**Kick-off: robot arm for college training cells**

The national agency for vocational training is equipping its colleges with small automation cells and buys by tender. We will offer a six-axis collaborative robot arm with a gripper, and plan for 1,000 a year. Students will work beside it without a fence.

**Work**
- Payload: 5 kg, besides the gripper.
- Pick and place at table height, tool pointing down, up to 800 mm from the base axis. Stations stand all round, so the base must turn 180° each way.
- Every axis reaches at least 150°/s.
- The training piece is a nylon ring, 78 mm outside, 58 mm bore, 28 mm high, 70 g. Rings stand close together in trays, up to 3 mm out of place.
- Teachers change tools by hand. The tool face is ISO 9409-1-50-4-M6.

**Place**
- Two people carry it: 30 kg at most, gripper included.
- It may cover 200 x 200 mm of table, the cable plug and air line aside. The tables have four holes on a 132 mm circle for M8 bolts from below.
- Indoors, up to 40 °C, with dust, fine swarf and damp cloths.

**Supply**
- The controller cabinet exists. It gives 48 V, 200 W on average, 15 A lasting and 30 A for 2 s, a data bus and safety-relay outputs, all through one cable with an M23 plug.
- Air at 6 bar comes from under the table.

**People**
- ISO 10218-1 and ISO/TS 15066 apply. The arm must notice contact and stop.
- If power fails, it holds its load where it is. A trapped person can be freed.

**Upkeep**
- College workshop staff must be able to exchange any faulty joint on site with hand tools, without rewiring the arm.

**Design reasoning**

**What the arm has to carry**

1. **The stretched arm sets the shoulder.** With the tool hanging down at full stretch, the payload gives 5 × 9.81 × 0.90 = 44 N m. The arm and gripper add about 86 N m by estimated masses, so the shoulder holds 130. With the tool tilted outward, the load sits in the jaws at up to 0.784 + √(0.116² + 0.271²) = 1.08 m and the total is about 139 N m. On the same masses the elbow carries about 60 N m and the first wrist axis about 20.

**Reach and the order of the axes**

2. **Shoulder, elbow and first wrist axis are parallel, and the last three axes are offset.** A wrist whose three axes meet would need drives nested in each other. Offset axes let every joint be a separate unit that can be exchanged.

3. **The links are 427 and 357 mm.** With a ring on the table, axis 5 stands 285 mm above it, 126 above the shoulder. Reaching 800 mm there needs 683 mm between axes 2 and 4. The links give 784, so the elbow is still bent about 59° at the outermost station, well away from the stretched position where control is poor. The limit at that height is about 900 mm.

4. **The forearm runs beside the upper arm.** Their centre lines are 120 mm apart, which leaves 120 − 44 − 34 = 42 mm between the tubes. The elbow can therefore fold 160° each way.

**Two sizes of one joint**

5. **Three large joints carry the arm and three small ones the tool.** Large joints at the wrist would each weigh about 3 kg more and add 3 × 3 × 9.81 × 0.8 = 71 N m at the shoulder, half as much again. Six separate sizes would multiply tooling. Two sizes give 3,000 joints of each a year.

6. **Each joint has a hollow strain-wave gear of 100:1.** A belt and planetary gear would cost width and add backlash.

| | Axes 1–3 | Axes 4–6 |
|---|---|---|
| Highest holding torque | 139 N m | 20 N m |
| Gear, rated / peak | 87 / 204 | 24 / 54 |
| Motor × 100 × 0.7 efficiency | 143 | 29 |
| Brake × 100 | 200 | 32 |

The large gear also allows 140 N m on average. The next gear size would cure the shoulder's overload but make three joints larger and heavier. The overload stays open: at the 800 mm stations the shoulder carries about 110 N m with 5 kg, but only about 72 with a ring. Gear life falls with the cube of the load, here to (87 / 110)³ = 0.49 of its rating. The agency must name the hours with 5 kg; if they exceed that life, the next size goes in. At 3,000 rpm the large motor gives 180°/s; the small one could turn faster and is held to the same speed.

7. **A crossed roller bearing carries each output.** Axis 1 is tilted by about 142 N m, as the arm also stands to one side of it. That loads its rollers with about 2 × 142,000 / 64 = 4.4 kN, against 22 kN static.

**Noticing a touch**

8. **Torque is measured behind the gear.** Motor current would be simpler, but a gear of 70% efficiency hides too much in friction. The fixed gear ring therefore hangs on a gauged aluminium wall, 1.2 mm thick in the large joint. At 204 N m its shear stress is 204,000 / (2π × 33.6² × 1.2) = 24 MPa: enough strain to read, and low for 7075-T6.

9. **Joints leave no gap for a finger.** A soft band covers the link screws and closes the 1 mm joint gap to 0.3 mm.

**Power through turning joints**

10. **Every joint has its own driver board.** Drivers in the cabinet would send 18 motor wires and all the sensor leads through the arm. Now two supply wires and one five-core bus run from board to board.

11. **The harness passes a tube of 13 mm bore in each joint.** The largest plug that must pass is 11.5 mm across the corners, so each length is finished beforehand. The first joint's is threaded from the base end, where its bus plug measures 12.9. The wires are laid round each other and back, which leaves length for a full turn each way.

12. **Air stays outside.** Two 4 mm tubes run in a conduit strapped to the links, since they would be twisted in the joints. The price is less travel than the bare arm has.

13. **The large drivers are cooled through a bracket.** It leads heat from the bridge to the motor's carrier and on to the housing.

**Links, foot and tool**

14. **Housings, base, elbow and upper arm are gravity die castings in A356-T6.** Sand cores form their inner rooms. Pressure die casting could not draw the ledges inside the housings, and its trapped gas hinders heat treatment. Milling from solid would waste most of the metal at this volume.

15. **The upper arm is 88 mm across and flares to 112.** At its thinnest, 3.9 mm, bending at 139 N m gives about 6 MPa, so stiffness matters more than strength. The forearm hardly flares, from 68 to 74 mm, so it is turned from thick 6061 tube.

16. **Links join by a turned spigot, radial countersunk screws and a clocking pin.** At 204 N m each of 12 M4 sees 204 / 0.05 / 12 = 340 N. The forearm's root has 16 M3 where the wrist has 8, because it carries everything beyond the elbow.

17. **The base stands on a 170 mm square plate.** The plate takes the table's bolts from below. Four M8 from above and two dowels then let staff lift the arm off and put it back in place.

18. **The gripper works from inside the ring.** Neighbouring rings block the outside. Three fingers, curved to the bore, have a 2 mm lead-in; with the jaws drawn in by 2.5 mm they enter a ring about 4 mm out of place. A manual changer sits between tool face and gripper.

**Making**

- Castings: heat treated, turned, bored or milled at their joints, painted.
- Gear and motor carriers, shafts and flanges: turned, then milled or drilled.
- Caps: moulded PC-ABS. Gaskets, bands and sleeves: moulded TPU.
- Heat brackets: sawn from an extruded angle. Fingers: milled.
- Bought: gears, bearings, motors, brakes, encoders, seals, plugs, changer, gripper and its three valves, conduit.

**Assembly and service**

1. Fit torque ring, the gear's two toothed parts and output bearing from the front of the housing, then seal and output flange.
2. Build the motor with the gear's wave generator, brake and first encoder ring aside; slide them in from the rear.
3. Add encoder reader, heat bracket where there is one, driver and harness. Test the joint on the bench.
4. Bolt down the base, plug in the first joint's harness while the turret hangs above, and lower it.
5. Add links and joints outward, and last the tool flange with its board, plugging each length into its neighbour.
6. Tie the harness, then fit the caps. Their screws go in dry, as threadlocker cracks PC-ABS.
7. Fit tool, the piloted check valve at the gripper, air tubes, conduit and, under the table, the gripper's other two valves.

To exchange a joint, loosen the conduit, take off its cap and those beside it, cut the harness ties and pull the plugs. Then support the arm beyond it, pull its bands and sleeves aside and undo the link screws. The plugs inside base and tool flange come within reach only then. Notches in housing and link reset its zero.

**Check against the brief**

- Payload 5 kg: not yet shown for the arm, missed by the gripper. With 5 kg the shoulder is over its gear's full-life rating at 800 mm and beyond, and fully stretched it has only 4 N m of motor rating left, on estimated masses. How long it holds before the winding reaches 70 °C, where the driver slows the axis, has to be worked out; life and fast lifts are to be tested.
- Reach 800 mm at table height: met, about 900.
- Base ±180°: to be tested. The bare arm has ±360°, the conduit allows less; its loop under the table must be sized for the turn.
- 150°/s: met by the drives, 180 on every axis, but the supply can't drive all six at full load and speed at once. The speed cap that contact calls for slows the first three axes; in which poses they still reach 150 is to be tested, and the agency asked whether those suffice.
- Ring 3 mm out of place: met, about 4.
- Tool face: met. Change by hand: to be tested, as it rests on the lock of the bought changer.
- 30 kg: met, 25.2 estimated.
- 200 x 200 mm and table bolts: met, 170 x 170. The table needs a further hole for the conduit, about 197 mm from the base axis, which the agency has yet to allow.
- 40 °C: to be tested. The large driver is estimated at 68 °C and slows its axis from 70. If it runs hotter, pads and bracket must conduct better.
- Dust and damp cloths: sealed at outputs and caps; to be tested.
- Supply: 48 V and plugs for 15 A, 30 A peak, met. The 200 W average is to be tested. Air: met, gripper for 6 bar, elbows for 10.
- Contact and both safety standards: to be tested. The 42 mm between the tubes clears a finger but not a hand. The controller therefore slows the elbow where they close on each other and stops it before it presses a hand with more than the 140 N that ISO/TS 15066 allows, which costs time at stations near the base. At full stretch, 180°/s moves the jaws at 3.14 × 1.08 = 3.4 m/s, so the controller also caps the speed of jaws and elbow at all times. All these speeds are set before delivery, by measuring contact forces. Each joint has one gauge bridge; how a touch is still noticed after a single fault, as ISO 10218-1 asks, has to be worked out.
- Holding without power: met by the joints at rest, 200 against 139 N m and 32 against 20. Catching a falling arm is to be tested. The gripper holds only while its valve keeps the air on. That valve, under the table, therefore has two coils and stays put without current, and a check valve ahead of it traps the air in tube and gripper when the supply fades. A ring needs only 0.07 × 9.81 / (3 × 0.2) = 1.1 N a jaw, a seventieth of the full force, but a torn tube would still drop it, so a piloted check valve must be added at the gripper. How long the trapped air holds is to be tested. The piloted valve needs a hand release to let it out, as the button of the valve under the table can't open it without pressure.
- Freeing a person: to be tested with the cabinet, which must power the release. In a power cut it is missed: a battery must be added before delivery to feed the cabinet's controls, the release and the drivers, which keep the freed axis from dropping. Only one brake is then opened at a time, of 8 W at most, so the arm's share is 0.2 + 0.1 + 8 / 48 = 0.47 A at 48 V, or 22 W. What the controls draw, for how long, and how the battery joins the cabinet have to be worked out.
- Exchange of a joint: met by the layout.

One limit remains: at 80 N a jaw and a friction of 0.2, the gripper holds 3 × 80 × 0.2 = 48 N. That is ample for rings, but a 5 kg piece weighs 49 N even at rest and needs another tool. Its shape depends on the piece, which the agency must name first. The model has neither that tool nor the battery, nor any of the gripper's valves.

design.py (build123d, millimetres) builds the pieces and their assembly, and ends with product, the parts list, where each made piece names the folder of its shop programs. Its other words: bodies: what moves as one, the first standing still; joins: how the copies of a body hold; joints: a tree, each at 0 in the pose drawn; couples: gears, screws, belts and cables; cables: drawn only; order: each copy with the way it comes from, and how far; show: about six seconds of the product at work; stands: false if it is held, hung or bolted down; mounted: what a wall, door or bench holds; yearly: how many are made in a year; spec: the ratings, loads, sizes and flows of such a product; drives: what moves each axis; tools: tool points with their payload. Part 1 of 3:

FILE: design.py
"""Six-axis collaborative arm, 5 kg payload, with a three-jaw air gripper and its conduit."""

import math
from collections import defaultdict, namedtuple
from types import SimpleNamespace

from build123d import *


# ---------------------------------------------------------------- axes and pose
SHOULDER_HEIGHT = 147  # mounting face to axis 2
UPPER_ARM = 427  # axis 2 to axis 3
FOREARM = 357  # axis 3 to axis 4
WRIST_OFFSET = 141  # axis 1 to axis 5, sideways
TOOL_LENGTH = 105  # axis 5 to the tool face
BASE_HEADING = -13  # where the base's connector points
UPPER_ARM_LEAN = 27  # from upright
FOREARM_RISE = -0.5  # from level
TOOL_HEADING = -33  # where the teach key points

# ---------------------------------------------------------------- standards
PITCH = {2: 0.4, 2.5: 0.45, 3: 0.5, 4: 0.7, 5: 0.8, 6: 1, 8: 1.25}  # ISO 261, coarse
CLEARANCE = {2: 2.4, 2.5: 2.9, 3: 3.4, 4: 4.5, 5: 5.5, 6: 6.6, 8: 9}  # ISO 273, medium
CAP_HEAD = {2: (3.8, 1.5), 2.5: (4.5, 2), 3: (5.5, 2.5), 4: (7, 3), 5: (8.5, 4), 6: (10, 5), 8: (13, 6)}  # ISO 4762: head, key
SUNK_HEAD = {3: (6.72, 2), 4: (8.96, 2.5)}  # ISO 10642: head, key
COUNTERSINK = {3: 6.8, 4: 9}
PLAY = 0.02  # off the radius of a pilot in an H7 bore
GEAR_PLAY = 0.005  # off the radius of the pilots that centre the strain wave gear, h6 in H6
SPIGOT_PLAY = 0.01  # off the radius of a turned spigot in a link's mouth, h7 in H7 and left bare; its countersunk screws clamp the two walls together
PRESS = 0.004  # on the radius of a ground bearing journal, k5
TUBE_PRESS = 0.015  # on the radius of the cable tube in its flange, s6
PIN_PRESS = 0.01  # off the radius of the reamed hole that holds a link's m6 pin
BOND = 0.015  # radial gap for retaining compound
DOWEL_TRAVEL = 1  # of a dowel along its slot
LEAD_IN = 0.5
BOARD = 1.6
STOCK = 2  # left for machining on the A356 castings, which are first solution treated and aged to T6

# ---------------------------------------------------------------- joints: (axes 1 to 3, axes 4 to 6)
# A joint's pieces share one datum: z runs from the housing's front face toward the cap, x toward the side port.
JOINT_SIZES = dict(
    name=("Large", "Small"),
    radius=(60, 40),
    port_z=(68, 59),  # front face to the port's axis
    port=(77, 57),  # axis to the front face of the next joint
    port_r=(56, 37),
    blend=(5, 6),
    top=(159, 127),  # crown of the cap
    seam=(114, 91),  # the cap's slanted seam, on the axis
    slant=(20, 24),
    cap_taper=(4.5, 2.5),
    cap_edge=(4, 4),
    cap_crown=(2, 2),
    cap_wall=(2.4, 2),
    band=(10.5, 8),  # width of the joint band
    band_wall=(3, 2.4),
    wall=(5, 3.5),
    spigot_r=(50, 32.5),  # output flange in the next link
    spigot=(10, 8),
    link_screw=((4, 12, 12), (3, 10, 8)),  # thread, length, count
    link_screw_z=(-6.5, -5),
    link_pin=((4, 12), (3, 10)),  # clocks a spigot in its link
    pocket_r=(43, 26),  # in the output flange
    pocket_z=(-3, -2),
    flange_screw=((5, 16, 10), (4, 12, 6)),
    flange_pcd=(52, 32),
    dowel=((4, 10), (3, 8)),
    flange_pilot_r=(15, 12),
    seal_r=(55, 37.5),
    seal=(5, 4),
    bearing_z=(6, 5),  # front of the crossed roller bearing
    bearing_back=(22, 17),  # of its outer ring
    bearing_flange=(6, 5),
    bearing_body_r=(44, 30),
    race_r=(32, 22),
    roller=(4, 3),
    seat_r=(54, 36.5),  # room for bearing and torque ring
    ledge_r=(46, 31.5),  # one bore centres torque ring and stator carrier
    front_ledge=((28, 36), (21, 28)),
    rear_ledge=((76, 86), (63, 70)),
    ledge_pcd=(100, 68),
    bearing_screw=((4, 20, 12), (2.5, 16, 12)),
    carrier_screw=((4, 12, 4), (2.5, 8, 4)),
    carrier_screw_start=(65, 45),
    cable_way=(22, 16),
    flex_r=(31.5, 21.4),  # strain wave sizes 25 and 17
    flex_boss=((20, 5), (14, 3.5)),  # radius, thickness
    flex_bore_r=(10, 8),
    flex_pcd=(30, 22),
    flex_screw=((6, 16, 8), (3, 10, 10)),
    spline_z=(46, 40.5),
    spline=(10, 6.5),
    spline_r=(42.5, 30),
    spline_pcd=(75, 54),
    spline_screw=((4, 16, 16), (3, 12, 12)),
    gauge_r=((33, 34.2), (22.5, 23.4)),  # gauged wall of the torque ring
    gauge_end=(40, 35),
    cam_screw=((3, 12, 4), (2, 8, 4)),
    shaft_z=(53, 44.5),
    shaft_bore_r=(9, 8.75),
    front_bearing=((30, 42, 7), (25, 37, 7)),  # 6806, 6805
    front_bearing_z=(59, 49.5),
    rear_bearing=((25, 37, 7), (25, 32, 4)),  # 6805, 6705
    rear_bearing_z=(100, 79),
    wave_washer=((32.1, 36.5), (28.5, 31.5)),  # bore and outside; it presses on the rear bearing's outer ring only
    tube_bearing=((15, 21, 4), (15, 21, 4)),  # 6702 on a cable tube of 15 x 1, whose bore passes the harness's finished plugs
    stator_r=(38, 25),
    stator_bore_r=(25.5, 17.5),
    stator_rim=(2, 1.6),
    stator_z=(71, 61),
    stack=(26, 14),
    winding=(5, 4),
    rotor_bore_r=(19, 14),
    carrier_wall=(4, 3),
    carrier_flange=(5, 2.5),
    shield_top=(109, 85),
    key=((3, 10, 1.8), (2, 8, 1.2)),  # DIN 6885 A: width, length, depth in the shaft
    brake_r=(38, 24),
    brake=(15, 12),
    brake_hub=(3, 2),  # its wall
    brake_pcd=(68, 42),
    brake_screw=((3, 16, 3), (2.5, 12, 3)),
    brake_grip=(10.5, 7.5),
    code_r=(22, 22),  # encoder rings
    pillar_r=(42, 28),
    pillars=((32, 8), (28, 6)),  # under the driver and the cap
    post=(22, 18),  # under the encoder reader
    board_r=(48, 32),
    board_bore_r=(8.5, 6.5),
    tube_socket_r=(10.9, 8.4),  # where the harness leaves its plugs for the cable tube
    board_flat=(45.5, 28),  # where the harness turns down
    lead_r=(51, 33.4),  # where leads pass the boards
    lane_r=(3, 2),  # of the harness in the cable tube
    phase_wire=(2.4, 1.5),  # 2 and 0.75 mm2
)
LARGE, SMALL = (SimpleNamespace(**{size: both[k] for size, both in JOINT_SIZES.items()}) for k in (0, 1))
ELBOW_LINK = SimpleNamespace(**vars(SMALL) | {"link_screw": (3, 10, 16)})  # the forearm's root in the elbow: the small link with more screws
JOINT_GAP = 1  # between a housing and the link that it turns
CLAMP_RING = 2
FRICTION_SHIM = 0.2
DOWEL_SEAT = 5  # in the output bearing
SET_SCREW, SET_SCREW_ANGLE = 2, 240  # ISO 4026 M2x2 in the output code ring
CODE_RING_ROOM = 1  # least gap between the output code ring's rim and the reader's socket
WAVE_GAP = 0.6  # room of the preload washer
TUBE_FLAT = (0.2, 3)  # depth and length, under the set screw
SEAT_ROOM = 0.15  # round the flanges of output bearing and torque ring
RING_PILOT, BEARING_PILOT, FLEX_PILOT = 3, 2.5, 1.5  # lengths
SKIRT_GAP = 0.3  # between torque ring and stator carrier
CORD, GLAND, GLAND_WIDTH = 1.5, 1.2, 2.1  # O-ring of the gear's room
RIBBON_WAY = (10, 2.5)  # diameter and depth of the notch that lets the gauge's lead past the torque ring's rim
ZERO_NOTCH = 4  # its length
PILLAR_ANGLES = (60, 180, 300)
POST_ANGLES = (90, 210, 330)
RATIO = 100

for j in (LARGE, SMALL):
    j.seam_rise = j.radius * math.tan(math.radians(j.slant))
    j.bore_r = j.radius - j.wall
    j.flex_z = j.bearing_back + 2
    j.gear_room_top = j.spline_z + j.spline + j.spline_screw[0] + 1
    j.skirt_top = j.gear_room_top + 5.5
    j.skirt_r = j.spline_r + 0.2
    j.gland_r, j.gland_z = j.skirt_r - GLAND, j.gear_room_top + 1.6
    j.way_floor = j.stator_r + j.carrier_wall + 0.5
    j.flange_top = j.rear_ledge[1] + j.carrier_flange
    j.stack_top = j.stator_z + j.stack
    j.carrier_top = j.stack_top + j.winding + 3
    j.rear_bearing_top = j.rear_bearing_z + j.rear_bearing[2]
    j.tail_r = j.rear_bearing[0] / 2 - 0.1
    j.key_z = j.shield_top + j.brake / 2 - 1
    j.cam_pcd = j.front_bearing[0] / 2 + j.shaft_bore_r
    j.reader_z = j.shield_top + j.post
    j.driver_z = j.shield_top + j.pillars[0]
    j.cap_seat = j.driver_z + BOARD + j.pillars[1]
    j.shaft_end = j.reader_z - 2.5
    j.tube_r = j.tube_bearing[0] / 2
    j.tube_z = j.pocket_z + 2
    j.tube_end = j.reader_z + 7.6
    j.set_screw_z = j.reader_z + 6.3

# Mated plugs: length, width, height, spacing of the wires
PLUGS = {
    "Large supply plug": (23, 10.2, 5.2, 5),
    "Large motor plug": (21, 13.6, 5.2, 3.5),
    "Bus plug": (12.2, 9.5, 4.3, 1.25),
    "Two-way plug": (6.3, 4, 3, 1),
    "Three-way plug": (6.3, 5, 3, 1),
    "Four-way plug": (6.3, 6, 3, 1),
    "Six-way plug": (6.3, 8, 3, 1),
}
# The harness's plugs end in a moulded boot, which a tie holds down on the board
BOOT_LENGTH, BOOT_HEIGHT = 5, 4.3
BOOTS = {"Large supply plug": ("Supply tie", 8.4), "Bus plug": ("Bus tie", 5)}  # its tie and its width
TIE, TIE_HEAD, TIE_SLOT = (2.5, 1), (4.7, 5, 3.6), (3.5, 1.6)
# Sockets at the rim of a driver board: plug, angle at which the wires pass the rim, their skew from the radius, and their run from the plug on each size
RIM_SOCKETS = {
    "port supply": ("Large supply plug", -2, 25, (12, 12)),
    "port bus": ("Bus plug", 8, -8, (8, 7.5)),
    "gauge": ("Four-way plug", 38, 0, (4.5, 3)),
    "brake": ("Two-way plug", 163, 0, (4.5, 3)),
    "encoder": ("Six-way plug", 108, 0, (4.5, 3)),
    "motor": ("Large motor plug", 274, 30, (10, 7.5)),
    "thermistor": ("Three-way plug", 318, 0, (4.5, 3)),
}
TUBE_SOCKETS = {"tube supply": ("Large supply plug", 138), "tube bus": ("Bus plug", 71)}  # plug, angle
SOCKETS = RIM_SOCKETS | TUBE_SOCKETS
PIN_HOLE, LEG_HOLE, LEG_ROW = 1.9, 1, 10  # XT30PW and MR30PW, whose legs stand ahead of the pins
SOCKET_PINS = {"Large supply plug": (2, -21, 11), "Large motor plug": (3, -19, 13)}  # pins, their row from where the wires leave, spacing of the two legs
HARNESS_WIRE, SIGNAL_WIRE = 2.4, 0.8  # a 2 mm2 wire or the five cores of the bus; one such core
BEND = 3.05  # least radius of a wire, in diameters

# A large driver's bridge lies on two pads on the table of a bracket, whose foot stands in heat-sink compound on the stator carrier's flange, over the housing's ledge.
# From bridge to housing that is about 5.5 K/W. The bracket's x points away from the joint's axis
BRACKET_ANGLE = sum(RIM_SOCKETS["motor"][1:3]) - 90  # square to the motor's socket, along the row of switches
BRACKET_LEG, BRACKET_WIDTH = (46, 51), 22  # inner and outer face of the leg
BRACKET_TABLE, BRACKET_TIP, BRACKET_GAP = 2.5, 13, 1.7  # its thickness, inner end and room under the board
BRACKET_FOOT = (33, 7.5)  # width and height
BRACKET_ROOT, BRACKET_CORNER, BRACKET_STOCK = 1, 0.4, 1  # radii of the extrusion, and what is milled off its foot
BRACKET_SCREW, BRACKET_SCREW_AT = (2.5, 12), (sum(BRACKET_LEG) / 2, 13.5)
BRACKET_HEIGHT = LARGE.driver_z - BRACKET_GAP - LARGE.flange_top
PAD_LENGTH = 24
PADS = {"Switch pad": (7, 6, 1), "Shunt pad": (-3.5, 14, 2)}  # its middle across the table, width and thickness

# ---------------------------------------------------------------- base and links
PLATE_SIDE, PLATE, PLATE_CORNER = 170, 12, 4
FOOT_R, FOOT = 74.5, 10
BASE_HEIGHT = SHOULDER_HEIGHT - LARGE.port_z - JOINT_GAP
BASE_WAIST = 58  # where the flare ends
BASE_PCD, BOLT_POCKET = 132, 15  # DIN 974-1 counterbores for M8
BASE_ROOM_R = (BASE_PCD - BOLT_POCKET) / 2 - 3.5  # leaves a wall behind each bolt pocket
BASE_DOWEL = 8
INLET_Z, INLET_FACE, INLET_R = 37, 72, 20
INLET_THREAD = (25, 1.5)
# The base socket is bought with short leads, whose inline plugs pass its tapped hole. Each is tied down on a shelf in the base
INLINE_PLUGS = {"supply": (1, (24, 10.2, 5.2, 5)), "bus": (-1, (25, 9.9, 8.3, 3))}  # its side of the base; mated length, width, height and spacing of the wires
SHELF_Z, SHELF, SHELF_WIDTH, SHELF_EDGE = 53, 5, 14, 33  # top, thickness, width, and its edge from the axis
SHELF_SEAT, SHELF_HOLE, SHELF_ROUND = 10.5, 4, 2  # what the tie spans, its hole, and the cast radii
SHELF_HOLE_R = SHELF_EDGE + SHELF_SEAT + 1.5
UPPER_ARM_R, UPPER_ARM_FLARE = 44, 34
UPPER_ARM_WALL = 4.5
UPPER_ARM_LENGTH = UPPER_ARM - 2 * (LARGE.port - JOINT_GAP)
ELBOW_LENGTH, ELBOW_ROUND, ELBOW_NECK, ELBOW_BLEND = 100, 34, 80, 4
ELBOW_NECK_Z = WRIST_OFFSET - SMALL.port - SMALL.port_z - LARGE.port
FOREARM_R, FOREARM_FLARES = 34, (30, 9)
FOREARM_BORE_R = 27
FOREARM_LENGTH = FOREARM - ELBOW_NECK - (SMALL.port - JOINT_GAP)

# ---------------------------------------------------------------- tool end, on the datum of joint 6
TOOL_FACE = SMALL.port_z - TOOL_LENGTH
TOOL_R, TOOL_BODY_END = 39, -40
TOOL_RIM_R, TOOL_RECESS_R, TOOL_RECESS, TOOL_PCD, TOOL_PIN = 31.5, 15.75, 6, 50, 6  # ISO 9409-1-50-4-M6
TOOL_BOARD_Z, TOOL_BOARD_R, TOOL_BOARD_PCD = -30, 30, 53
TOOL_PORT_Z, TOOL_PORT_SEAT, TOOL_PORT_SPOT = -20, 37.5, 16
TOOL_PORTS = {"Teach key": (0, 12), "Tool socket": (-90, 10)}  # angle, thread of 0.75 pitch
TOOL_PIT_R, TOOL_PIT = 20, 3  # under the board's pins and ties; it leaves a wall of 2.5 to the drills of the tool's four holes
TOOL_RELIEF_R, TOOL_RELIEF = 23.5, 0.5  # under the board's vias
# Sockets of the tool board: plug, where its wires leave, and their heading
TOOL_SOCKETS = {"supply": ("Large supply plug", (-6, -1), 180), "bus": ("Bus plug", (-8, -14), 180), "Teach key": ("Two-way plug", (2, 11), 0), "Tool socket": ("Six-way plug", (11, -15.5), 270)}
ADAPTER, MASTER, TOOL_PLATE, GRIPPER_PLATE, GRIPPER = 17, 26, 18, 8, 40  # heights, from the tool face down
CHANGER_R, CHANGER_PILOT_R = 34, 10
CHANGER_PCD, GRIPPER_PLATE_PCD, GRIPPER_PCD = 34, 59, 36
GRIPPER_R = 25
JAW_ANGLES = (-45, 75, 195)
JAW, JAW_WIDTH, JAW_PROUD = (9, 27), 13, 6
JAW_STROKE = (-2.5, 1.5)  # from the grip: to let go, and what is left for the air to press with
FINGER_WIDTH, FINGER_FOOT, FINGER_STEP, FINGER_LENGTH = 16, 7, 37, 54
FINGER_BACK, FINGER_FRONT, FINGER_ROOT = 21, 33, 3.5
FINGER_LEAD, FINGER_LEAD_ANGLE = 2, 30  # the tip's lead-in
FINGER_CHEEK, FINGER_RELIEF = 2, 5  # height of cheeks and shoulder, and the gap between them
FINGER_PLAY = 0.1  # between each cheek and the jaw
FINGER_SCREWS = ((13.5, -3.5), (13.5, 3.5))
WORK_R, WORK_BORE_R, WORK_HEIGHT = 39, 29, 28

# ---------------------------------------------------------------- conduit
CONDUIT, CONDUIT_ROOT, CONDUIT_PITCH = 44, 40, 8  # over its ribs and between them
STRAP_WIDTH, STRAP = 25, 3
UPPER_HOLDER = (238, 32, 85)  # along the link, angle round it, distance of the conduit from its axis
FORE_HOLDER = (278, -12, 97)

UP = (Align.CENTER, Align.CENTER, Align.MIN)
DOWN = (Align.CENTER, Align.CENTER, Align.MAX)
X, Y, Z = Vector(1, 0, 0), Vector(0, 1, 0), Vector(0, 0, 1)

# A circle of holes along z, entered at z in the direction "way". kind: clear, ream, tap (through), blind (tapped) or slot (one, for a dowel).
Holes = namedtuple("Holes", "kind d pcd count start z way depth counterbore", defaults=[None])
# A ring of holes toward the axis, entered at radius r. kind: ream, sunk or tap.
Spokes = namedtuple("Spokes", "kind d count start z r depth")


# ================================================================ features
def polar(r, angle, z=0.0):
    return Vector(r * math.cos(math.radians(angle)), r * math.sin(math.radians(angle)), z)


def angles(count, start=0.0):
    return [start + k * 360 / count for k in range(count)]


def outward(r, angle, z):
    """A plane on the radius r whose normal points away from the axis, with its x along the axis."""
    return Plane(polar(r, angle, z), x_dir=Z, z_dir=polar(1, angle))


def flare(step, length):
    """Radius of the arc that leaves a cylinder smoothly and rises by step over length."""
    return (step**2 + length**2) / (2 * step)


def corners(profile):
    """Points (r, z, radius of the arc that ends there) of a half section given as (r, z[, chamfer[, arc radius]])."""
    full = [(*point, 0, 0)[:4] for point in profile]
    points = []
    for before, (r, z, bevel, arc), after in zip(full[-1:] + full, full, full[1:] + full[:1]):
        for other in (before, after) if bevel else (before,):
            share = bevel / math.dist((r, z), other[:2])
            points.append((r + (other[0] - r) * share, z + (other[1] - z) * share, arc))
    return points


def half_section(profile, rounded=(), radius=0):
    """The sketch of a turned shape; the corners listed in rounded take the radius."""
    points = corners(profile)
    with BuildSketch(Plane.XZ, mode=Mode.PRIVATE) as section:
        with BuildLine():
            for start, (r, z, arc) in zip(points[-1:] + points, points):
                if arc:
                    RadiusArc(start[:2], (r, z), arc)
                else:
                    Line(start[:2], (r, z))
        make_face()
        if rounded:
            fillet([v for v in section.vertices() if any(math.dist((v.X, v.Y), p[:2]) < 1e-6 for p in rounded)], radius)
    return section.sketch


def ring(inner, outer, z0, z1, bevel=0):
    return half_section([(inner, z0), (outer, z0, bevel), (outer, z1, bevel), (inner, z1)])


def tap_run_out(d):
    """How much deeper than its thread a blind hole is drilled."""
    return round(3 * PITCH[d], 1)


def drill(*patterns):
    for h in patterns:
        steps = [(h.d, h.depth)] + ([h.counterbore] if h.counterbore else [])
        if h.kind == "blind":
            steps.append((h.d - PITCH[h.d], h.depth + tap_run_out(h.d)))
        with Locations(*[polar(h.pcd / 2, a, h.z) for a in angles(h.count, h.start)]):
            for d, depth in steps:
                Cylinder(d / 2, depth, align=UP if h.way > 0 else DOWN, mode=Mode.SUBTRACT)


def cut_dowel_slot(h):
    """A slot along the radius: its dowel only clocks the piece, which a pilot or another dowel has placed."""
    width = h.d + 2 * PLAY
    with BuildSketch(Plane.XY.offset(h.z), mode=Mode.PRIVATE) as slot, PolarLocations(h.pcd / 2, h.count, h.start):
        SlotCenterToCenter(DOWEL_TRAVEL, width)
    extrude(slot.sketch, amount=h.way * h.depth, mode=Mode.SUBTRACT)


def spoke_places(s, frame=Plane.XY):
    return [frame.location * outward(s.r, a, s.z).location for a in angles(s.count, s.start)]


def cross_drill(s, frame=Plane.XY):
    for at in spoke_places(s, frame):
        with Locations(at):
            if s.kind == "sunk":
                mouth, bore = COUNTERSINK[s.d] / 2, CLEARANCE[s.d] / 2
                CounterSinkHole(bore, mouth, s.depth, counter_sink_angle=90)
            else:
                Cylinder(s.d / 2, 2 * s.depth, mode=Mode.SUBTRACT)


def link_holes(j):
    """Countersunk holes round the mouth of a link, on the datum of the joint that it fits."""
    d, _, count = j.link_screw
    return Spokes("sunk", d, count, 180 / count, j.link_screw_z, j.port_r, j.port_r - j.spigot_r + 1)


def link_threads(j, z, bore_r):
    d, _, count = j.link_screw
    return Spokes("tap", d, count, 180 / count, z, j.spigot_r, j.spigot_r - bore_r + 1)


def link_pin_hole(j, z, bore_r, angle=0):
    return Spokes("ream", j.link_pin[0] - 2 * PIN_PRESS, 1, angle, z, j.spigot_r, j.spigot_r - bore_r + 1)


def link_slot(j):
    """Width and depth of the slot in a link's mouth that takes the spigot's pin."""
    d = j.link_pin[0]
    return d + PLAY, d / 2 + 0.5 - j.link_screw_z - JOINT_GAP


def cut_mouth(j, frame=Plane.XY):
    """The H7 bore in a link that takes an output flange or a tube's spigot."""
    floor, r = -JOINT_GAP - j.spigot, j.spigot_r
    bore = half_section([(0, floor), (r, floor), (r, -JOINT_GAP - LEAD_IN), (r + LEAD_IN, -JOINT_GAP), (0, -JOINT_GAP)])
    revolve(frame.location * bore, Axis(frame.origin, frame.z_dir), mode=Mode.SUBTRACT)
    cut_mouth_wall(j, frame)


def cut_mouth_wall(j, frame=Plane.XY):
    """The screw holes round a link's mouth, and the slot that clocks it."""
    cross_drill(link_holes(j), frame)
    with Locations(frame.location * Pos(j.spigot_r - 1, 0, -JOINT_GAP)):
        Box(j.port_r - j.spigot_r + 2, *link_slot(j), align=(Align.MIN, Align.CENTER, Align.MAX), mode=Mode.SUBTRACT)


def crossing_edges(part):
    """Where two round bodies run into each other."""
    return [e for e in part.edges() if e.geom_type not in (GeomType.LINE, GeomType.CIRCLE)]


# ================================================================ joint housing, cap and band
def seam_plane(j, lift=0.0):
    return Plane((0, 0, j.seam), z_dir=Z.rotate(Axis.Y, -j.slant)).offset(lift)


def port_frame(j):
    """The datum of the joint that fits the side port."""
    return Plane((j.port, 0, j.port_z), x_dir=Z, z_dir=X)


def housing_skin(j, stock=0):
    with BuildPart() as skin:
        with Locations((0, 0, -stock)):
            Cylinder(j.radius, j.top, rotation=(0, 0, 180), align=UP)
        with BuildSketch(port_frame(j).offset(-j.port)):
            Circle(j.port_r)
        extrude(amount=j.port - JOINT_GAP + stock)
        fillet(crossing_edges(skin), j.blend)
        split(bisect_by=seam_plane(j, stock), keep=Keep.BOTTOM)
    return skin.part


def housing_core(j, prints=1):
    """The cast room: two ledges in the barrel, a window to the port and a cable way past the motor."""
    (front0, front1), (rear0, rear1) = j.front_ledge, j.rear_ledge
    end_r, ledge_r = j.seat_r - 1.5, j.ledge_r - 1.5
    steps = [(end_r, front0 - 1.5), (ledge_r, front0 - 1.5), (ledge_r, front1), (j.bore_r, front1),
             (j.bore_r, rear0), (ledge_r, rear0), (ledge_r, rear1 + 1.5), (end_r, rear1 + 1.5)]
    top = j.seam + j.seam_rise + prints
    with BuildPart() as core:
        with BuildSketch(port_frame(j).offset(-j.port)):
            Circle(j.spigot_r - STOCK)
        extrude(amount=j.port + prints)
        revolve(ring(0, j.radius, 0, front1 + 3), Axis.Z, mode=Mode.SUBTRACT)
        revolve(ring(0, j.radius, rear0 - 0.5, top), Axis.Z, mode=Mode.SUBTRACT)
        revolve(half_section([(0, -prints), (end_r, -prints), *steps, (end_r, top), (0, top)], steps, 2), Axis.Z)
        with BuildSketch(Plane.XY.offset(rear0 - 4)):
            with Locations((j.bore_r - 0.3, 0)):
                RectangleRounded(20, j.cable_way, 3, align=(Align.MAX, Align.CENTER))
        extrude(amount=rear1 - rear0 + 8)
    return core.part


def housing_holes(j):
    (front0, front1), (rear0, rear1) = j.front_ledge, j.rear_ledge
    return [Holes("tap", j.bearing_screw[0], j.ledge_pcd, j.bearing_screw[2], 15, front0, 1, front1 - front0 + 1),
            Holes("tap", j.carrier_screw[0], j.ledge_pcd, j.carrier_screw[2], j.carrier_screw_start, rear1, -1, rear1 - rear0 + 1)]


def housing_bore(j):
    """Seal seat, bearing seat, the bore through both ledges and the motor room."""
    front, rear = j.front_ledge[0], j.rear_ledge[1]
    return [(0, 0), (j.seal_r + LEAD_IN, 0), (j.seal_r, LEAD_IN), (j.seal_r, j.seal), (j.seat_r, j.seal, LEAD_IN), (j.seat_r, front),
            (j.ledge_r, front), (j.ledge_r, rear), (j.bore_r, rear), (j.bore_r, j.top), (0, j.top)]


def housing_notches(j):
    """The way for the gauge's lead through the front ledge, and two zero notches in the front rim.
    An axis is mastered where a gauge lies in one of these and in the slot of the link that it turns"""
    (d, depth), (front0, front1) = RIBBON_WAY, j.front_ledge
    return [Holes("clear", d, 2 * (j.ledge_r + depth) - d, 1, 0, front0, 1, front1 - front0 + 1), Holes("clear", j.link_pin[0], 2 * j.radius, 2, 0, 0, 1, ZERO_NOTCH)]


def housing(j):
    with BuildPart() as part:
        add(housing_skin(j))
        add(housing_core(j), mode=Mode.SUBTRACT)
        revolve(half_section(housing_bore(j)), Axis.Z, mode=Mode.SUBTRACT)
        cut_mouth(j, port_frame(j))
        drill(*housing_holes(j), *housing_notches(j))
    return part.part


CAP_GAP, CAP_FLOOR, CAP_RECESS_R, CAP_BOSS_R, MOULD_DRAFT = 1, 2, 3.1, 4.6, 1
GASKET_LIP, GASKET_WALL, GASKET_GRIP = 2, 1.2, 0.15  # height of its two spigots, wall and radial interference


def cap_skirt_r(j, z):
    return j.radius - 0.2 + (j.seam + j.seam_rise + 1 - z) * math.tan(math.radians(MOULD_DRAFT))


def cap_section(j, wall=0.0):
    """The cap's half section before the seam is cut: a drafted skirt, a drawn-in shoulder and a crowned face."""
    low, high = j.seam - j.seam_rise - 2, j.seam + j.seam_rise + 1
    lean = math.tan(math.radians(MOULD_DRAFT))
    skirt_r = cap_skirt_r(j, high) - wall
    edge = (j.radius - j.cap_taper - wall, j.top - j.cap_crown - wall)
    with BuildSketch(Plane.XZ, mode=Mode.PRIVATE) as section:
        with BuildLine():
            Polyline((0, j.top - wall), (0, low), (cap_skirt_r(j, low) - wall, low), (skirt_r, high))
            TangentArc((skirt_r, high), edge, tangent=(-lean, 1))
            TangentArc((0, j.top - wall), edge, tangent=(1, 0))
        make_face()
        fillet(section.vertices().sort_by_distance((*edge, 0))[0], j.cap_edge - wall)
    return section.sketch


def cap_pillars(j, r, z):
    """Three drafted pillars that rise from z through the cap's face."""
    height = j.top - z
    with BuildPart() as pillars:
        with Locations(*[polar(j.pillar_r, a, z) for a in PILLAR_ANGLES]):
            Cone(r, r + height * math.tan(math.radians(MOULD_DRAFT)), height, align=UP)
    return pillars.part


def cap_outside(j):
    with BuildPart() as outside:
        revolve(cap_section(j), Axis.Z)
        add(cap_pillars(j, CAP_RECESS_R, j.cap_seat + CAP_FLOOR), mode=Mode.SUBTRACT)
    return outside.part


def cap_room(j):
    with BuildPart() as room:
        revolve(cap_section(j, j.cap_wall), Axis.Z)
        add(cap_pillars(j, CAP_BOSS_R, j.cap_seat), mode=Mode.SUBTRACT)
        with Locations(*[polar(j.pillar_r, a, j.cap_seat) for a in PILLAR_ANGLES]):
            Cylinder(CLEARANCE[3] / 2, CAP_FLOOR, align=UP)
    return room.part


def cap(j):
    with BuildPart() as part:
        add(cap_outside(j))
        add(cap_room(j), mode=Mode.SUBTRACT)
        split(bisect_by=seam_plane(j, CAP_GAP), keep=Keep.TOP)
    return part.part


def seam_span(j):
    return j.seam - j.seam_rise - 2 * GASKET_LIP, j.seam + j.seam_rise + 2 * GASKET_LIP


def gasket_bore(j):
    low, high = seam_span(j)
    r, lean = j.bore_r - GASKET_WALL, (high - j.seam) * math.tan(math.radians(0.6 * MOULD_DRAFT))
    return half_section([(0, low), (r + lean, low), (r - lean, high), (0, high)])


def seam_slice(j, section, low, high, lead_in=None):
    """What lies of a turned shape between two planes parallel to the seam; the face at lead_in (0 or -1) is chamfered."""
    with BuildPart(mode=Mode.PRIVATE) as part:
        revolve(section, Axis.Z)
        split(bisect_by=seam_plane(j, low), keep=Keep.TOP)
        split(bisect_by=seam_plane(j, high), keep=Keep.BOTTOM)
        if lead_in is not None:
            chamfer(part.faces().filter_by(GeomType.PLANE).sort_by(Axis.Z)[lead_in].edges(), 0.4)
    return part.part


def cap_gasket(j):
    """A stiff elastic ring on the slanted seam. One spigot is pressed into the housing's bore and one into the cap's rim: it seals both, and takes a push on the cap to the housing."""
    low, high = seam_span(j)
    in_cap = half_section([(0, low), *[(cap_skirt_r(j, z) - j.cap_wall + GASKET_GRIP, z) for z in (low, high)], (0, high)])
    with BuildPart() as part:
        add(seam_slice(j, ring(0, j.radius - 0.3, low, high), 0, CAP_GAP))
        add(seam_slice(j, ring(0, j.bore_r + GASKET_GRIP, low, high), -GASKET_LIP, 0, 0))
        add(seam_slice(j, in_cap, CAP_GAP, CAP_GAP + GASKET_LIP, -1))
        revolve(gasket_bore(j), Axis.Z, mode=Mode.SUBTRACT)
    return part.part


BAND_GAP, BAND_STRETCH, BAND_LIP, SLEEVE = 0.3, 0.6, 1.2, 0.9


def band(j):
    """An elastic ring, stretched over the link screws; its lip hooks into the joint's gap."""
    lean, inner, outer = j.band * math.tan(math.radians(MOULD_DRAFT)), j.port_r - BAND_STRETCH, j.port_r + j.band_wall
    with BuildPart() as part:
        revolve(half_section([(inner + lean, -j.band), (outer - lean, -j.band, 0.8), (outer, 0), (inner - BAND_LIP, 0),
                              (inner - BAND_LIP, BAND_GAP - JOINT_GAP), (inner, BAND_GAP - JOINT_GAP)]), Axis.Z)
    return part.part


def sleeve(j):
    """A thin elastic ring over the screws at the end of an arm tube."""
    lean, inner, outer = j.band * math.tan(math.radians(MOULD_DRAFT)), j.port_r - BAND_STRETCH, j.port_r + SLEEVE
    with BuildPart() as part:
        revolve(half_section([(inner + lean, -j.band), (outer - lean, -j.band), (outer, 0), (inner, 0)]), Axis.Z)
    return part.part


# ================================================================ drive pieces; none of them is seen from outside
def output_flange_profile(j):
    face, back = -JOINT_GAP - j.spigot, j.bearing_z
    r, pilot, seat_r = j.spigot_r - SPIGOT_PLAY, j.flange_pilot_r - GEAR_PLAY, j.tube_r
    return [(j.pocket_r, face, LEAD_IN), (r, face, LEAD_IN), (r, back, 1), (pilot, back), (pilot, back + 3, LEAD_IN), (seat_r, back + 3, LEAD_IN),
            (seat_r, j.tube_z), (j.tube_r - 1, j.tube_z), (j.tube_r - 1, j.pocket_z, 1), (j.pocket_r, j.pocket_z)]


def output_flange_holes(j):
    d, _, count = j.flange_screw
    return [Holes("clear", CLEARANCE[d], j.flange_pcd, count, 180 / count, j.bearing_z, -1, j.bearing_z - j.pocket_z),
            Holes("slot", j.dowel[0], j.flange_pcd, 1, 0, j.bearing_z, -1, j.dowel[1] - DOWEL_SEAT + 0.5)]


def output_flange(j):
    screws, slot = output_flange_holes(j)
    with BuildPart() as part:
        revolve(half_section(output_flange_profile(j)), Axis.Z)
        drill(screws)
        cut_dowel_slot(slot)
        cross_drill(link_threads(j, j.link_screw_z, j.pocket_r))
        cross_drill(link_pin_hole(j, j.link_screw_z, j.pocket_r))
    return part.part


def cable_tube_profile(j):
    seat_r, seat_end = j.tube_r + TUBE_PRESS, j.bearing_z + 3
    return [(j.tube_r - 1, j.tube_z, 0.3), (seat_r, j.tube_z, 0.3), (seat_r, seat_end), (j.tube_r, seat_end), (j.tube_r, j.tube_end, 0.3), (j.tube_r - 1, j.tube_end, 0.3)]


def cable_tube(j):
    """Turns with the output, shields the harness from the rotor and carries the output encoder's ring."""
    with BuildPart() as part:
        revolve(half_section(cable_tube_profile(j)), Axis.Z)
        with Locations((j.tube_r - TUBE_FLAT[0], 0, j.tube_end)):
            Box(1, j.tube_r, TUBE_FLAT[1], align=(Align.MIN, Align.CENTER, Align.MAX), mode=Mode.SUBTRACT)
    return part.part


def torque_ring_profile(j):
    """Its pilot lies in the housing's bore, and its own bores centre the output bearing and the circular spline. The skirt meets the stator carrier through an O-ring only."""
    (inner, outer), seat, rim, pilot = j.gauge_r, j.front_ledge[0], j.ledge_r - 0.3, j.ledge_r - GEAR_PLAY
    return [(inner, j.bearing_back, 0.3), (j.seat_r - SEAT_ROOM, j.bearing_back, 0.3), (j.seat_r - SEAT_ROOM, seat, LEAD_IN), (pilot, seat), (pilot, seat + RING_PILOT - LEAD_IN),
            (rim, seat + RING_PILOT), (outer, seat + RING_PILOT), (outer, j.gauge_end), (rim, j.gauge_end), (rim, j.skirt_top, 0.2), (j.skirt_r + 0.4, j.skirt_top),
            (j.skirt_r, j.skirt_top - 1.2), (j.skirt_r, j.spline_z + 2.5), (j.spline_r, j.spline_z + 2), (j.spline_r, j.spline_z), (inner, j.spline_z, 0.3)]


def torque_ring_holes(j):
    return [Holes("clear", CLEARANCE[j.bearing_screw[0]], j.ledge_pcd, j.bearing_screw[2], 15, j.bearing_back, 1, j.front_ledge[0] - j.bearing_back),
            Holes("tap", j.spline_screw[0], j.spline_pcd, j.spline_screw[2], 15, j.spline_z, -1, j.spline_z - j.gauge_end)]


def torque_ring(j):
    """Holds the circular spline on a thin, closed wall, whose twist is gauged and which keeps the grease in."""
    with BuildPart() as part:
        revolve(half_section(torque_ring_profile(j)), Axis.Z)
        drill(*torque_ring_holes(j))
    return part.part


def clamp_ring(j):
    with BuildPart() as part:
        with BuildSketch():
            Circle(j.flex_boss[0])
            Circle(j.flex_bore_r, mode=Mode.SUBTRACT)
            with PolarLocations(j.flex_pcd / 2, j.flex_screw[2]):
                Circle(CLEARANCE[j.flex_screw[0]] / 2, mode=Mode.SUBTRACT)
        extrude(amount=CLAMP_RING)
    return part.part


def stator_carrier_profile(j):
    bore, outside, _ = j.front_bearing
    nose, wall_z, seat = j.front_bearing_z - 1.5, j.gear_room_top, j.rear_ledge[1]
    body_r, pilot, flange_r, floor = j.skirt_r - SKIRT_GAP, j.ledge_r - GEAR_PLAY, j.bore_r - 0.25, j.stator_z - j.winding - 1
    lip_r, glued_r, room_r = bore / 2 + 2.7, j.stator_r + 0.025, j.stator_r - j.stator_rim / 2
    return [(lip_r, nose), (outside / 2 + 3, nose, LEAD_IN), (outside / 2 + 3, wall_z), (body_r, wall_z, LEAD_IN), (body_r, seat - 4), (pilot, seat - 4, LEAD_IN),
            (pilot, seat), (flange_r, seat, 0.3), (flange_r, seat + j.carrier_flange, 0.3), (j.ledge_r - 0.5, seat + j.carrier_flange),
            (j.ledge_r - 0.5, j.carrier_top, 0.3), (glued_r, j.carrier_top, LEAD_IN), (glued_r, j.stator_z), (room_r, j.stator_z), (room_r, floor),
            (outside / 2 + PLAY / 2, floor, LEAD_IN), (outside / 2 + PLAY / 2, j.front_bearing_z), (lip_r, j.front_bearing_z)]


def stator_carrier_holes(j):
    return [Holes("clear", CLEARANCE[j.carrier_screw[0]], j.ledge_pcd, j.carrier_screw[2], j.carrier_screw_start, j.flange_top, -1, j.carrier_flange),
            *(Holes("blind", 3, 2 * j.pillar_r, len(spots), spots[0], j.carrier_top, -1, 8) for spots in (PILLAR_ANGLES, POST_ANGLES))]


def bracket_threads(j):
    """In the flange of a large stator carrier, for the heat bracket."""
    x, y = BRACKET_SCREW_AT
    return [Holes("tap", BRACKET_SCREW[0], 2 * math.hypot(x, y), 1, BRACKET_ANGLE + math.degrees(math.atan2(side * y, x)), j.flange_top, -1, j.carrier_flange)
            for side in (-1, 1) if j is LARGE]


def stator_carrier_slots(j):
    """Angle, width, inner end and floor of the harness notch and of the motor leads' slot."""
    return [(0, j.cable_way, j.way_floor, j.rear_ledge[1] - 5), (SOCKETS["motor"][1], LEAD_SLOT, j.stator_r - 6, j.stack_top + j.winding - 3.2)]


LEAD_SLOT, SLOT_CORNER = 14, 4.5


def stator_carrier(j):
    with BuildPart() as part:
        revolve(half_section(stator_carrier_profile(j)), Axis.Z)
        revolve(ring(j.gland_r, j.skirt_r, j.gland_z, j.gland_z + GLAND_WIDTH), Axis.Z, mode=Mode.SUBTRACT)
        drill(*stator_carrier_holes(j), *bracket_threads(j))
        for angle, width, inner, floor in stator_carrier_slots(j):
            with BuildSketch(Plane(polar(inner, angle, floor), x_dir=polar(1, angle))):
                RectangleRounded(j.radius, width, SLOT_CORNER, align=(Align.MIN, Align.CENTER))
            extrude(amount=j.carrier_top - floor, mode=Mode.SUBTRACT)
    return part.part


def rotor_shaft_profile(j, grinding=0.0):
    front_r, rear_r, seat_r = j.front_bearing[0] / 2 + PRESS, j.rear_bearing[0] / 2 + PRESS, j.rotor_bore_r - BOND
    shoulder, collar = j.front_bearing_z + j.front_bearing[2], j.stator_z - 2
    tube_seat, step_r = j.shaft_end - j.tube_bearing[2], rear_r + 1.2
    rear_shoulder = [(seat_r, j.stack_top + 2, LEAD_IN), (step_r, j.stack_top + 2), (step_r, j.rear_bearing_z)] if j is LARGE else [(seat_r, j.rear_bearing_z, LEAD_IN)]
    return [(j.shaft_bore_r, j.shaft_z), (front_r + grinding, j.shaft_z, 0.3 + grinding), (front_r + grinding, shoulder), (front_r + 1.5, shoulder),
            (front_r + 1.5, shoulder + 1), (j.rotor_bore_r + 2, shoulder + 1), (j.rotor_bore_r + 2, collar), (seat_r, collar),
            *rear_shoulder, (rear_r + grinding, j.rear_bearing_z),
            (rear_r + grinding, j.rear_bearing_top), (j.tail_r, j.rear_bearing_top + 0.5), (j.tail_r, j.shaft_end, 0.3),
            (j.tube_bearing[1] / 2 + BOND, j.shaft_end, 0.3), (j.tube_bearing[1] / 2 + BOND, tube_seat), (j.shaft_bore_r, tube_seat)]


def rotor_shaft_holes(j):
    return [Holes("blind", j.cam_screw[0], j.cam_pcd, j.cam_screw[2], 45, j.shaft_z, 1, 6)]


def rotor_shaft(j):
    width, length, depth = j.key
    with BuildPart() as part:
        revolve(half_section(rotor_shaft_profile(j)), Axis.Z)
        drill(*rotor_shaft_holes(j))
        with BuildSketch(outward(j.tail_r - depth, 90, j.key_z)):
            SlotOverall(length, width)
        extrude(amount=width, mode=Mode.SUBTRACT)
    return part.part


def end_shield_profile(j):
    seat_r, pilot_z, floor = j.rear_bearing[1] / 2 + PLAY / 2, j.carrier_top - 2, j.rear_bearing_top + WAVE_GAP
    return [(seat_r, j.rear_bearing_z, LEAD_IN), (seat_r + 3, j.rear_bearing_z, 0.3), (seat_r + 3, pilot_z), (j.stator_r, pilot_z, LEAD_IN),
            (j.stator_r, j.carrier_top), (j.ledge_r - 0.5, j.carrier_top, 0.3), (j.ledge_r - 0.5, j.shield_top, 0.3),
            (seat_r - 2.5, j.shield_top, 0.3), (seat_r - 2.5, floor), (seat_r, floor)]


def end_shield_holes(j):
    thick = j.shield_top - j.carrier_top
    return [Holes("clear", CLEARANCE[3], 2 * j.pillar_r, len(PILLAR_ANGLES), PILLAR_ANGLES[0], j.shield_top, -1, thick),
            Holes("tap", j.brake_screw[0], j.brake_pcd, j.brake_screw[2], 0, j.shield_top, -1, thick + 2),
            Holes("clear", CLEARANCE[3], 2 * j.pillar_r, len(POST_ANGLES), POST_ANGLES[0], j.shield_top, -1, thick)]


def cut_flat(j, x):
    """Takes the rim off on the port's side, where the harness passes."""
    with Locations((x, 0, 0)):
        Box(j.radius, j.radius, j.top, align=(Align.MIN, Align.CENTER, Align.MIN), mode=Mode.SUBTRACT)


def end_shield(j):
    with BuildPart() as part:
        revolve(half_section(end_shield_profile(j)), Axis.Z)
        drill(*end_shield_holes(j))
        cut_flat(j, j.way_floor)
    return part.part


def heat_bracket_section():
    (inner, outer), under = BRACKET_LEG, BRACKET_HEIGHT - BRACKET_TABLE
    with BuildSketch(Plane.XZ, mode=Mode.PRIVATE) as section:
        Polygon((inner, -BRACKET_STOCK), (outer, -BRACKET_STOCK), (outer, BRACKET_HEIGHT), (BRACKET_TIP, BRACKET_HEIGHT), (BRACKET_TIP, under), (inner, under), align=None)
        root, *tips = section.vertices().sort_by_distance((inner, under, 0))
        fillet(tips, BRACKET_CORNER)
        fillet(section.vertices().sort_by_distance(root)[0], BRACKET_ROOT)
    return section.sketch


def make_heat_bracket():
    """A length of extruded angle, milled to height, and narrower above its foot so that a key reaches the two screws."""
    (width, foot), (x, y) = BRACKET_FOOT, BRACKET_SCREW_AT
    with BuildPart() as part:
        extrude(heat_bracket_section(), amount=width / 2, both=True)
        split(bisect_by=Plane.XY, keep=Keep.TOP)
        with Locations((0, 0, foot)), GridLocations(0, BRACKET_WIDTH + width, 1, 2):
            Box(LARGE.radius, width, BRACKET_HEIGHT, align=(Align.MIN, Align.CENTER, Align.MIN), mode=Mode.SUBTRACT)
        with Locations((x, -y, foot), (x, y, foot)):
            Hole(CLEARANCE[BRACKET_SCREW[0]] / 2, foot)
    return part.part


def make_pad(name):
    with BuildPart() as part:  # drawn as it is bought, thicker than its room
        Box(PAD_LENGTH, *PADS[name][1:], align=(Align.MIN, Align.CENTER, Align.MIN))
    return part.part


def tie_slots(plug):
    """Where a tie goes through the board on each side of a plug's boot."""
    return [(-BOOT_LENGTH / 2, side * (BOOTS[plug][1] + TIE[1]) / 2) for side in (-1, 1) if plug in BOOTS]


def cut_socket_holes(sockets):
    for plug, at in sockets:
        with Locations(at.offset(BOARD - at.origin.Z)):
            if plug in SOCKET_PINS:
                pins, pin_row, legs = SOCKET_PINS[plug]
                for row, d, spacing, count in ((pin_row, PIN_HOLE, PLUGS[plug][3], pins), (pin_row + LEG_ROW, LEG_HOLE, legs, 2)):
                    with Locations((row, 0)), GridLocations(0, spacing, 1, count):
                        Hole(d / 2, BOARD)
        for slot in tie_slots(plug):
            with BuildSketch(at.offset(-at.origin.Z), mode=Mode.PRIVATE) as sketch, Locations(slot):
                SlotOverall(*TIE_SLOT)
            extrude(sketch.sketch, amount=BOARD, mode=Mode.SUBTRACT)


def driver_board(j):
    with BuildPart() as part:
        with BuildSketch():
            Circle(j.board_r)
            Circle(j.board_bore_r, mode=Mode.SUBTRACT)
            with Locations(*[polar(j.pillar_r, a) for a in PILLAR_ANGLES]):
                Circle(1.6, mode=Mode.SUBTRACT)
        extrude(amount=BOARD)
        cut_flat(j, j.board_flat)
        cut_socket_holes(socket_place(j, socket) for socket in SOCKETS)
    return part.part


def socket_place(j, socket):
    """A plug's name and place on the driver board: the origin is under the wires, which leave along x."""
    plug, angle = SOCKETS[socket][:2]
    if socket in TUBE_SOCKETS:
        return plug, Plane(polar(j.tube_socket_r, angle, j.driver_z + BOARD), x_dir=polar(-1, angle))
    skew, runs = RIM_SOCKETS[socket][2:]
    return plug, Plane(polar(j.lead_r, angle, j.driver_z + BOARD) - polar(runs[j is SMALL], angle + skew), x_dir=polar(1, angle + skew))


# ================================================================ base and links
def mounting_plate_holes():
    return [Holes("tap", 8, BASE_PCD, 4, 45, PLATE, -1, PLATE), Holes("tap", 8, BASE_PCD, 4, 20, PLATE, -1, PLATE),  # for bolts from under the table
            Holes("ream", BASE_DOWEL, BASE_PCD, 2, 90, PLATE, -1, PLATE)]


def make_mounting_plate():
    with BuildPart() as part:
        with BuildSketch():
            RectangleRounded(PLATE_SIDE, PLATE_SIDE, PLATE_CORNER)
        extrude(amount=PLATE)
        chamfer(part.faces().sort_by(Axis.Z)[-1].edges(), 1)
        drill(*mounting_plate_holes())
    return part.part


BASE_MOUTH = Plane.XY.offset(BASE_HEIGHT + JOINT_GAP)
BASE_INLET = outward(INLET_FACE, 0, INLET_Z)


def base_skin(stock=0):
    r, step = LARGE.port_r, FOOT_R - LARGE.port_r
    profile = [(0, -stock), (FOOT_R, -stock), (FOOT_R, FOOT + 2), (r, BASE_WAIST, 0, flare(step, BASE_WAIST - FOOT - 2)), (r, BASE_HEIGHT + stock), (0, BASE_HEIGHT + stock)]
    with BuildPart() as skin:
        revolve(half_section(profile, [profile[2]], 3).rotate(Axis.Z, 180), Axis.Z)
        with BuildSketch(BASE_INLET.offset(stock)):
            Circle(INLET_R)
        extrude(amount=-INLET_FACE / 2)
    return skin.part

def base_core(prints=1):
    r = LARGE.spigot_r - STOCK
    steps = [(BASE_ROOM_R, FOOT + 8), (r + 3, INLET_Z + 8), (r + 3, BASE_WAIST), (r, BASE_WAIST + 6)]
    with BuildPart() as core:
        revolve(half_section([(0, -prints), (BASE_ROOM_R, -prints), *steps, (r, BASE_HEIGHT + prints), (0, BASE_HEIGHT + prints)], steps, 5).rotate(Axis.Z, 180), Axis.Z)
        with BuildSketch(*[outward(SHELF_EDGE, a, SHELF_Z - SHELF / 2) for a in angles(2, 90)]):
            RectangleRounded(SHELF, SHELF_WIDTH, SHELF_ROUND)
        extrude(amount=BASE_ROOM_R - SHELF_EDGE, mode=Mode.SUBTRACT)
        fillet([e for e in core.edges(Select.NEW) if abs(e.center().Y) > r], SHELF_ROUND)
    return core.part


def shelf_holes():
    return Holes("clear", SHELF_HOLE, 2 * SHELF_HOLE_R, 2, 90, SHELF_Z, -1, SHELF)


def base_holes():
    return [Holes("clear", CLEARANCE[8], BASE_PCD, 4, 45, 0, 1, FOOT),
            *(Holes(kind, BASE_DOWEL, BASE_PCD, 1, a, 0, 1, 7) for kind, a in zip(("ream", "slot"), angles(2, 90)))]


def make_base():
    *holes, slot = base_holes()
    with BuildPart() as part:
        add(base_skin())
        add(base_core(), mode=Mode.SUBTRACT)
        cut_mouth(LARGE, BASE_MOUTH)
        with Locations(*[polar(BASE_PCD / 2, a, FOOT) for a in angles(4, 45)]):
            Cylinder(BOLT_POCKET / 2, BASE_HEIGHT, align=UP, mode=Mode.SUBTRACT)
        drill(*holes, shelf_holes())
        cut_dowel_slot(slot)
        with Locations(BASE_INLET):
            Hole(INLET_THREAD[0] / 2, INLET_R + 4)
    return part.part


def inline_place(kind):
    return Plane((0, INLINE_PLUGS[kind][0] * (SHELF_EDGE + SHELF_SEAT / 2), SHELF_Z))


def tube_outside(j, length, r, flares, stock=0):
    """Spigot, shoulder and flare at each end of an arm tube, from z = 0 at the first shoulder."""
    end, spigot, rim = j.spigot - 0.5 + stock, j.spigot_r - SPIGOT_PLAY + stock, 2
    arcs = [flare(j.port_r - r, f - rim) for f in flares]
    return [(spigot, -end, LEAD_IN), (spigot, -stock), (j.port_r, -stock), (j.port_r, rim), (r, flares[0], 0, arcs[0]), (r, length - flares[1]),
            (j.port_r, length - rim, 0, arcs[1]), (j.port_r, length + stock), (spigot, length + stock), (spigot, length + end, LEAD_IN)]


def tube_holes(near, far, length, bore_r, far_pin=0):
    """The threads and the pin's hole in each spigot of an arm tube; the two pins keep the axes at its ends parallel."""
    ends = ((near, near.link_screw_z + JOINT_GAP, 0), (far, length - far.link_screw_z - JOINT_GAP, far_pin))
    return [holes for j, z, angle in ends for holes in (link_threads(j, z, bore_r), link_pin_hole(j, z, bore_r, angle))]


UPPER_ARM_HOLES = tube_holes(LARGE, LARGE, UPPER_ARM_LENGTH, LARGE.pocket_r)
FOREARM_HOLES = tube_holes(ELBOW_LINK, SMALL, FOREARM_LENGTH, FOREARM_BORE_R, 180)


def upper_arm_inside(past):
    r, end_r = UPPER_ARM_R - UPPER_ARM_WALL, LARGE.pocket_r
    half = [(end_r, -past), (end_r, 12), (r, UPPER_ARM_FLARE)]
    return [(x, UPPER_ARM_LENGTH - z) for x, z in half] + half[::-1]


def upper_arm_profile(stock=0):
    return tube_outside(LARGE, UPPER_ARM_LENGTH, UPPER_ARM_R, [UPPER_ARM_FLARE] * 2, stock) + upper_arm_inside(LARGE.spigot - 0.5 + stock)


def make_upper_arm():
    with BuildPart() as part:
        revolve(half_section(upper_arm_profile()), Axis.Z)
        for holes in UPPER_ARM_HOLES:
            cross_drill(holes)
    return part.part


ELBOW_MOUTH = outward(ELBOW_NECK + JOINT_GAP, 0, ELBOW_NECK_Z)


def elbow_skin(stock=0):
    profile = [(0, -ELBOW_LENGTH), (LARGE.port_r, -ELBOW_LENGTH), (LARGE.port_r, stock - JOINT_GAP), (0, stock - JOINT_GAP)]
    profile[1] = (LARGE.port_r, 3 - ELBOW_LENGTH)  # the end is crowned, so that it leaves the die
    with BuildPart() as skin:
        revolve(half_section(profile, [profile[1]], ELBOW_ROUND).rotate(Axis.Z, 180), Axis.Z)
        with BuildSketch(ELBOW_MOUTH.offset(stock - JOINT_GAP)):
            Circle(SMALL.port_r)
        extrude(amount=-ELBOW_NECK)
        fillet(crossing_edges(skin), ELBOW_BLEND)
    return skin.part


def elbow_core(prints=1):
    r, mouth_r, end = LARGE.port_r - LARGE.wall, LARGE.spigot_r - STOCK, LARGE.wall - ELBOW_LENGTH
    profile = [(0, end), (r, end + 3), (r, -20), (mouth_r, -14), (mouth_r, prints), (0, prints)]
    with BuildPart() as core:
        revolve(half_section(profile, [profile[1]], ELBOW_ROUND - LARGE.wall).rotate(Axis.Z, 180), Axis.Z)
        with BuildSketch(ELBOW_MOUTH.offset(prints)):
            Circle(SMALL.spigot_r - STOCK)
        extrude(amount=-ELBOW_NECK - prints)
    return core.part


def make_elbow():
    with BuildPart() as part:
        add(elbow_skin())
        add(elbow_core(), mode=Mode.SUBTRACT)
        cut_mouth(LARGE)
        cut_mouth(ELBOW_LINK, ELBOW_MOUTH)
    return part.part


def forearm_profile():
    outside = tube_outside(SMALL, FOREARM_LENGTH, FOREARM_R, FOREARM_FLARES)
    return outside + [(FOREARM_BORE_R, outside[-1][1]), (FOREARM_BORE_R, outside[0][1])]


def make_forearm():
    with BuildPart() as part:
        revolve(half_section(forearm_profile()), Axis.Z)
        for holes in FOREARM_HOLES:
            cross_drill(holes)
    return part.part


# ================================================================ tool end
def tool_flange_profile():
    j, recess, relief, pit = SMALL, TOOL_FACE + TOOL_RECESS, TOOL_BOARD_Z - TOOL_RELIEF, TOOL_BOARD_Z - TOOL_PIT
    floor, band_end, room_r = -JOINT_GAP - j.spigot, -JOINT_GAP - j.band - 0.3, TOOL_BOARD_R + 0.5
    return [(0, recess), (TOOL_RECESS_R, recess), (TOOL_RECESS_R, TOOL_FACE, LEAD_IN), (TOOL_RIM_R, TOOL_FACE, LEAD_IN), (TOOL_RIM_R, TOOL_BODY_END),
            (TOOL_R, TOOL_BODY_END, 3), (TOOL_R, band_end), (j.port_r, band_end), (j.port_r, -JOINT_GAP), (j.spigot_r, -JOINT_GAP, LEAD_IN),
            (j.spigot_r, floor), (room_r, floor), (room_r, TOOL_BOARD_Z), (TOOL_RELIEF_R, TOOL_BOARD_Z), (TOOL_RELIEF_R, relief), (TOOL_PIT_R, relief), (TOOL_PIT_R, pit), (0, pit)]


def tool_flange_holes():
    return [Holes("blind", 6, TOOL_PCD, 4, 45, TOOL_FACE, 1, 9.5), Holes("ream", TOOL_PIN, TOOL_PCD, 1, 0, TOOL_FACE, 1, 6.5),  # ISO 9409-1-50-4-M6
            Holes("blind", 2.5, TOOL_BOARD_PCD, 2, 157.5, TOOL_BOARD_Z, -1, 5.5)]


def make_tool_flange():
    with BuildPart() as part:
        revolve(half_section(tool_flange_profile()), Axis.Z)
        drill(*tool_flange_holes())
        cut_mouth_wall(SMALL)
        for angle, thread in TOOL_PORTS.values():
            with Locations(outward(TOOL_R, angle, TOOL_PORT_Z)):
                CounterBoreHole(thread / 2, TOOL_PORT_SPOT / 2, TOOL_R - TOOL_PORT_SEAT, 12)
    return part.part


def make_tool_board():
    screws = tool_flange_holes()[2]
    with BuildPart() as part:
        with BuildSketch():
            Circle(TOOL_BOARD_R)
            with PolarLocations(screws.pcd / 2, screws.count, screws.start):
                Circle(1.35, mode=Mode.SUBTRACT)
        extrude(amount=BOARD)
        cut_socket_holes(map(tool_socket_place, TOOL_SOCKETS))
    return part.part


def tool_socket_place(socket):
    plug, at, heading = TOOL_SOCKETS[socket]
    return plug, Plane((*at, TOOL_BOARD_Z + BOARD), x_dir=polar(1, heading))


def flange_adapter_profile():
    pilot = TOOL_RECESS_R - PLAY  # ISO 9409-1-50-4-M6
    return [(CHANGER_PILOT_R, -ADAPTER, LEAD_IN), (TOOL_RIM_R, -ADAPTER, LEAD_IN), (TOOL_RIM_R, 0, LEAD_IN), (pilot, 0), (pilot, 4, LEAD_IN), (CHANGER_PILOT_R, 4, LEAD_IN)]


def flange_adapter_holes():
    return [Holes("clear", CLEARANCE[6], TOOL_PCD, 4, 45, -ADAPTER, 1, ADAPTER, (10.5, 9)), Holes("ream", TOOL_PIN, TOOL_PCD, 1, 0, -ADAPTER, 1, ADAPTER),
            Holes("blind", 5, CHANGER_PCD, 4, 0, -ADAPTER, 1, 11)]


def make_flange_adapter():
    with BuildPart() as part:
        revolve(half_section(flange_adapter_profile()), Axis.Z)
        drill(*flange_adapter_holes())
    return part.part


def gripper_plate_profile():
    pilot, low = CHANGER_PILOT_R - PLAY, -GRIPPER_PLATE
    return [(0, low - 2), (pilot, low - 2, LEAD_IN), (pilot, low), (CHANGER_R, low, LEAD_IN), (CHANGER_R, 0, LEAD_IN), (pilot, 0), (pilot, 2, LEAD_IN), (0, 2)]


def gripper_plate_holes():
    return [Holes("clear", CLEARANCE[4], GRIPPER_PLATE_PCD, 3, 15, 0, -1, GRIPPER_PLATE), Holes("clear", CLEARANCE[4], GRIPPER_PCD, 3, 15, 0, -1, GRIPPER_PLATE, (8, 4.5))]


def make_gripper_plate():
    with BuildPart() as part:
        revolve(half_section(gripper_plate_profile()), Axis.Z)
        drill(*gripper_plate_holes())
    return part.part


def finger_outline():
    return [(JAW[0], FINGER_CHEEK), (JAW[0], -FINGER_FOOT), (FINGER_BACK, -FINGER_FOOT), (FINGER_BACK, -FINGER_LENGTH), (FINGER_FRONT, -FINGER_LENGTH), (FINGER_FRONT, FINGER_CHEEK)]
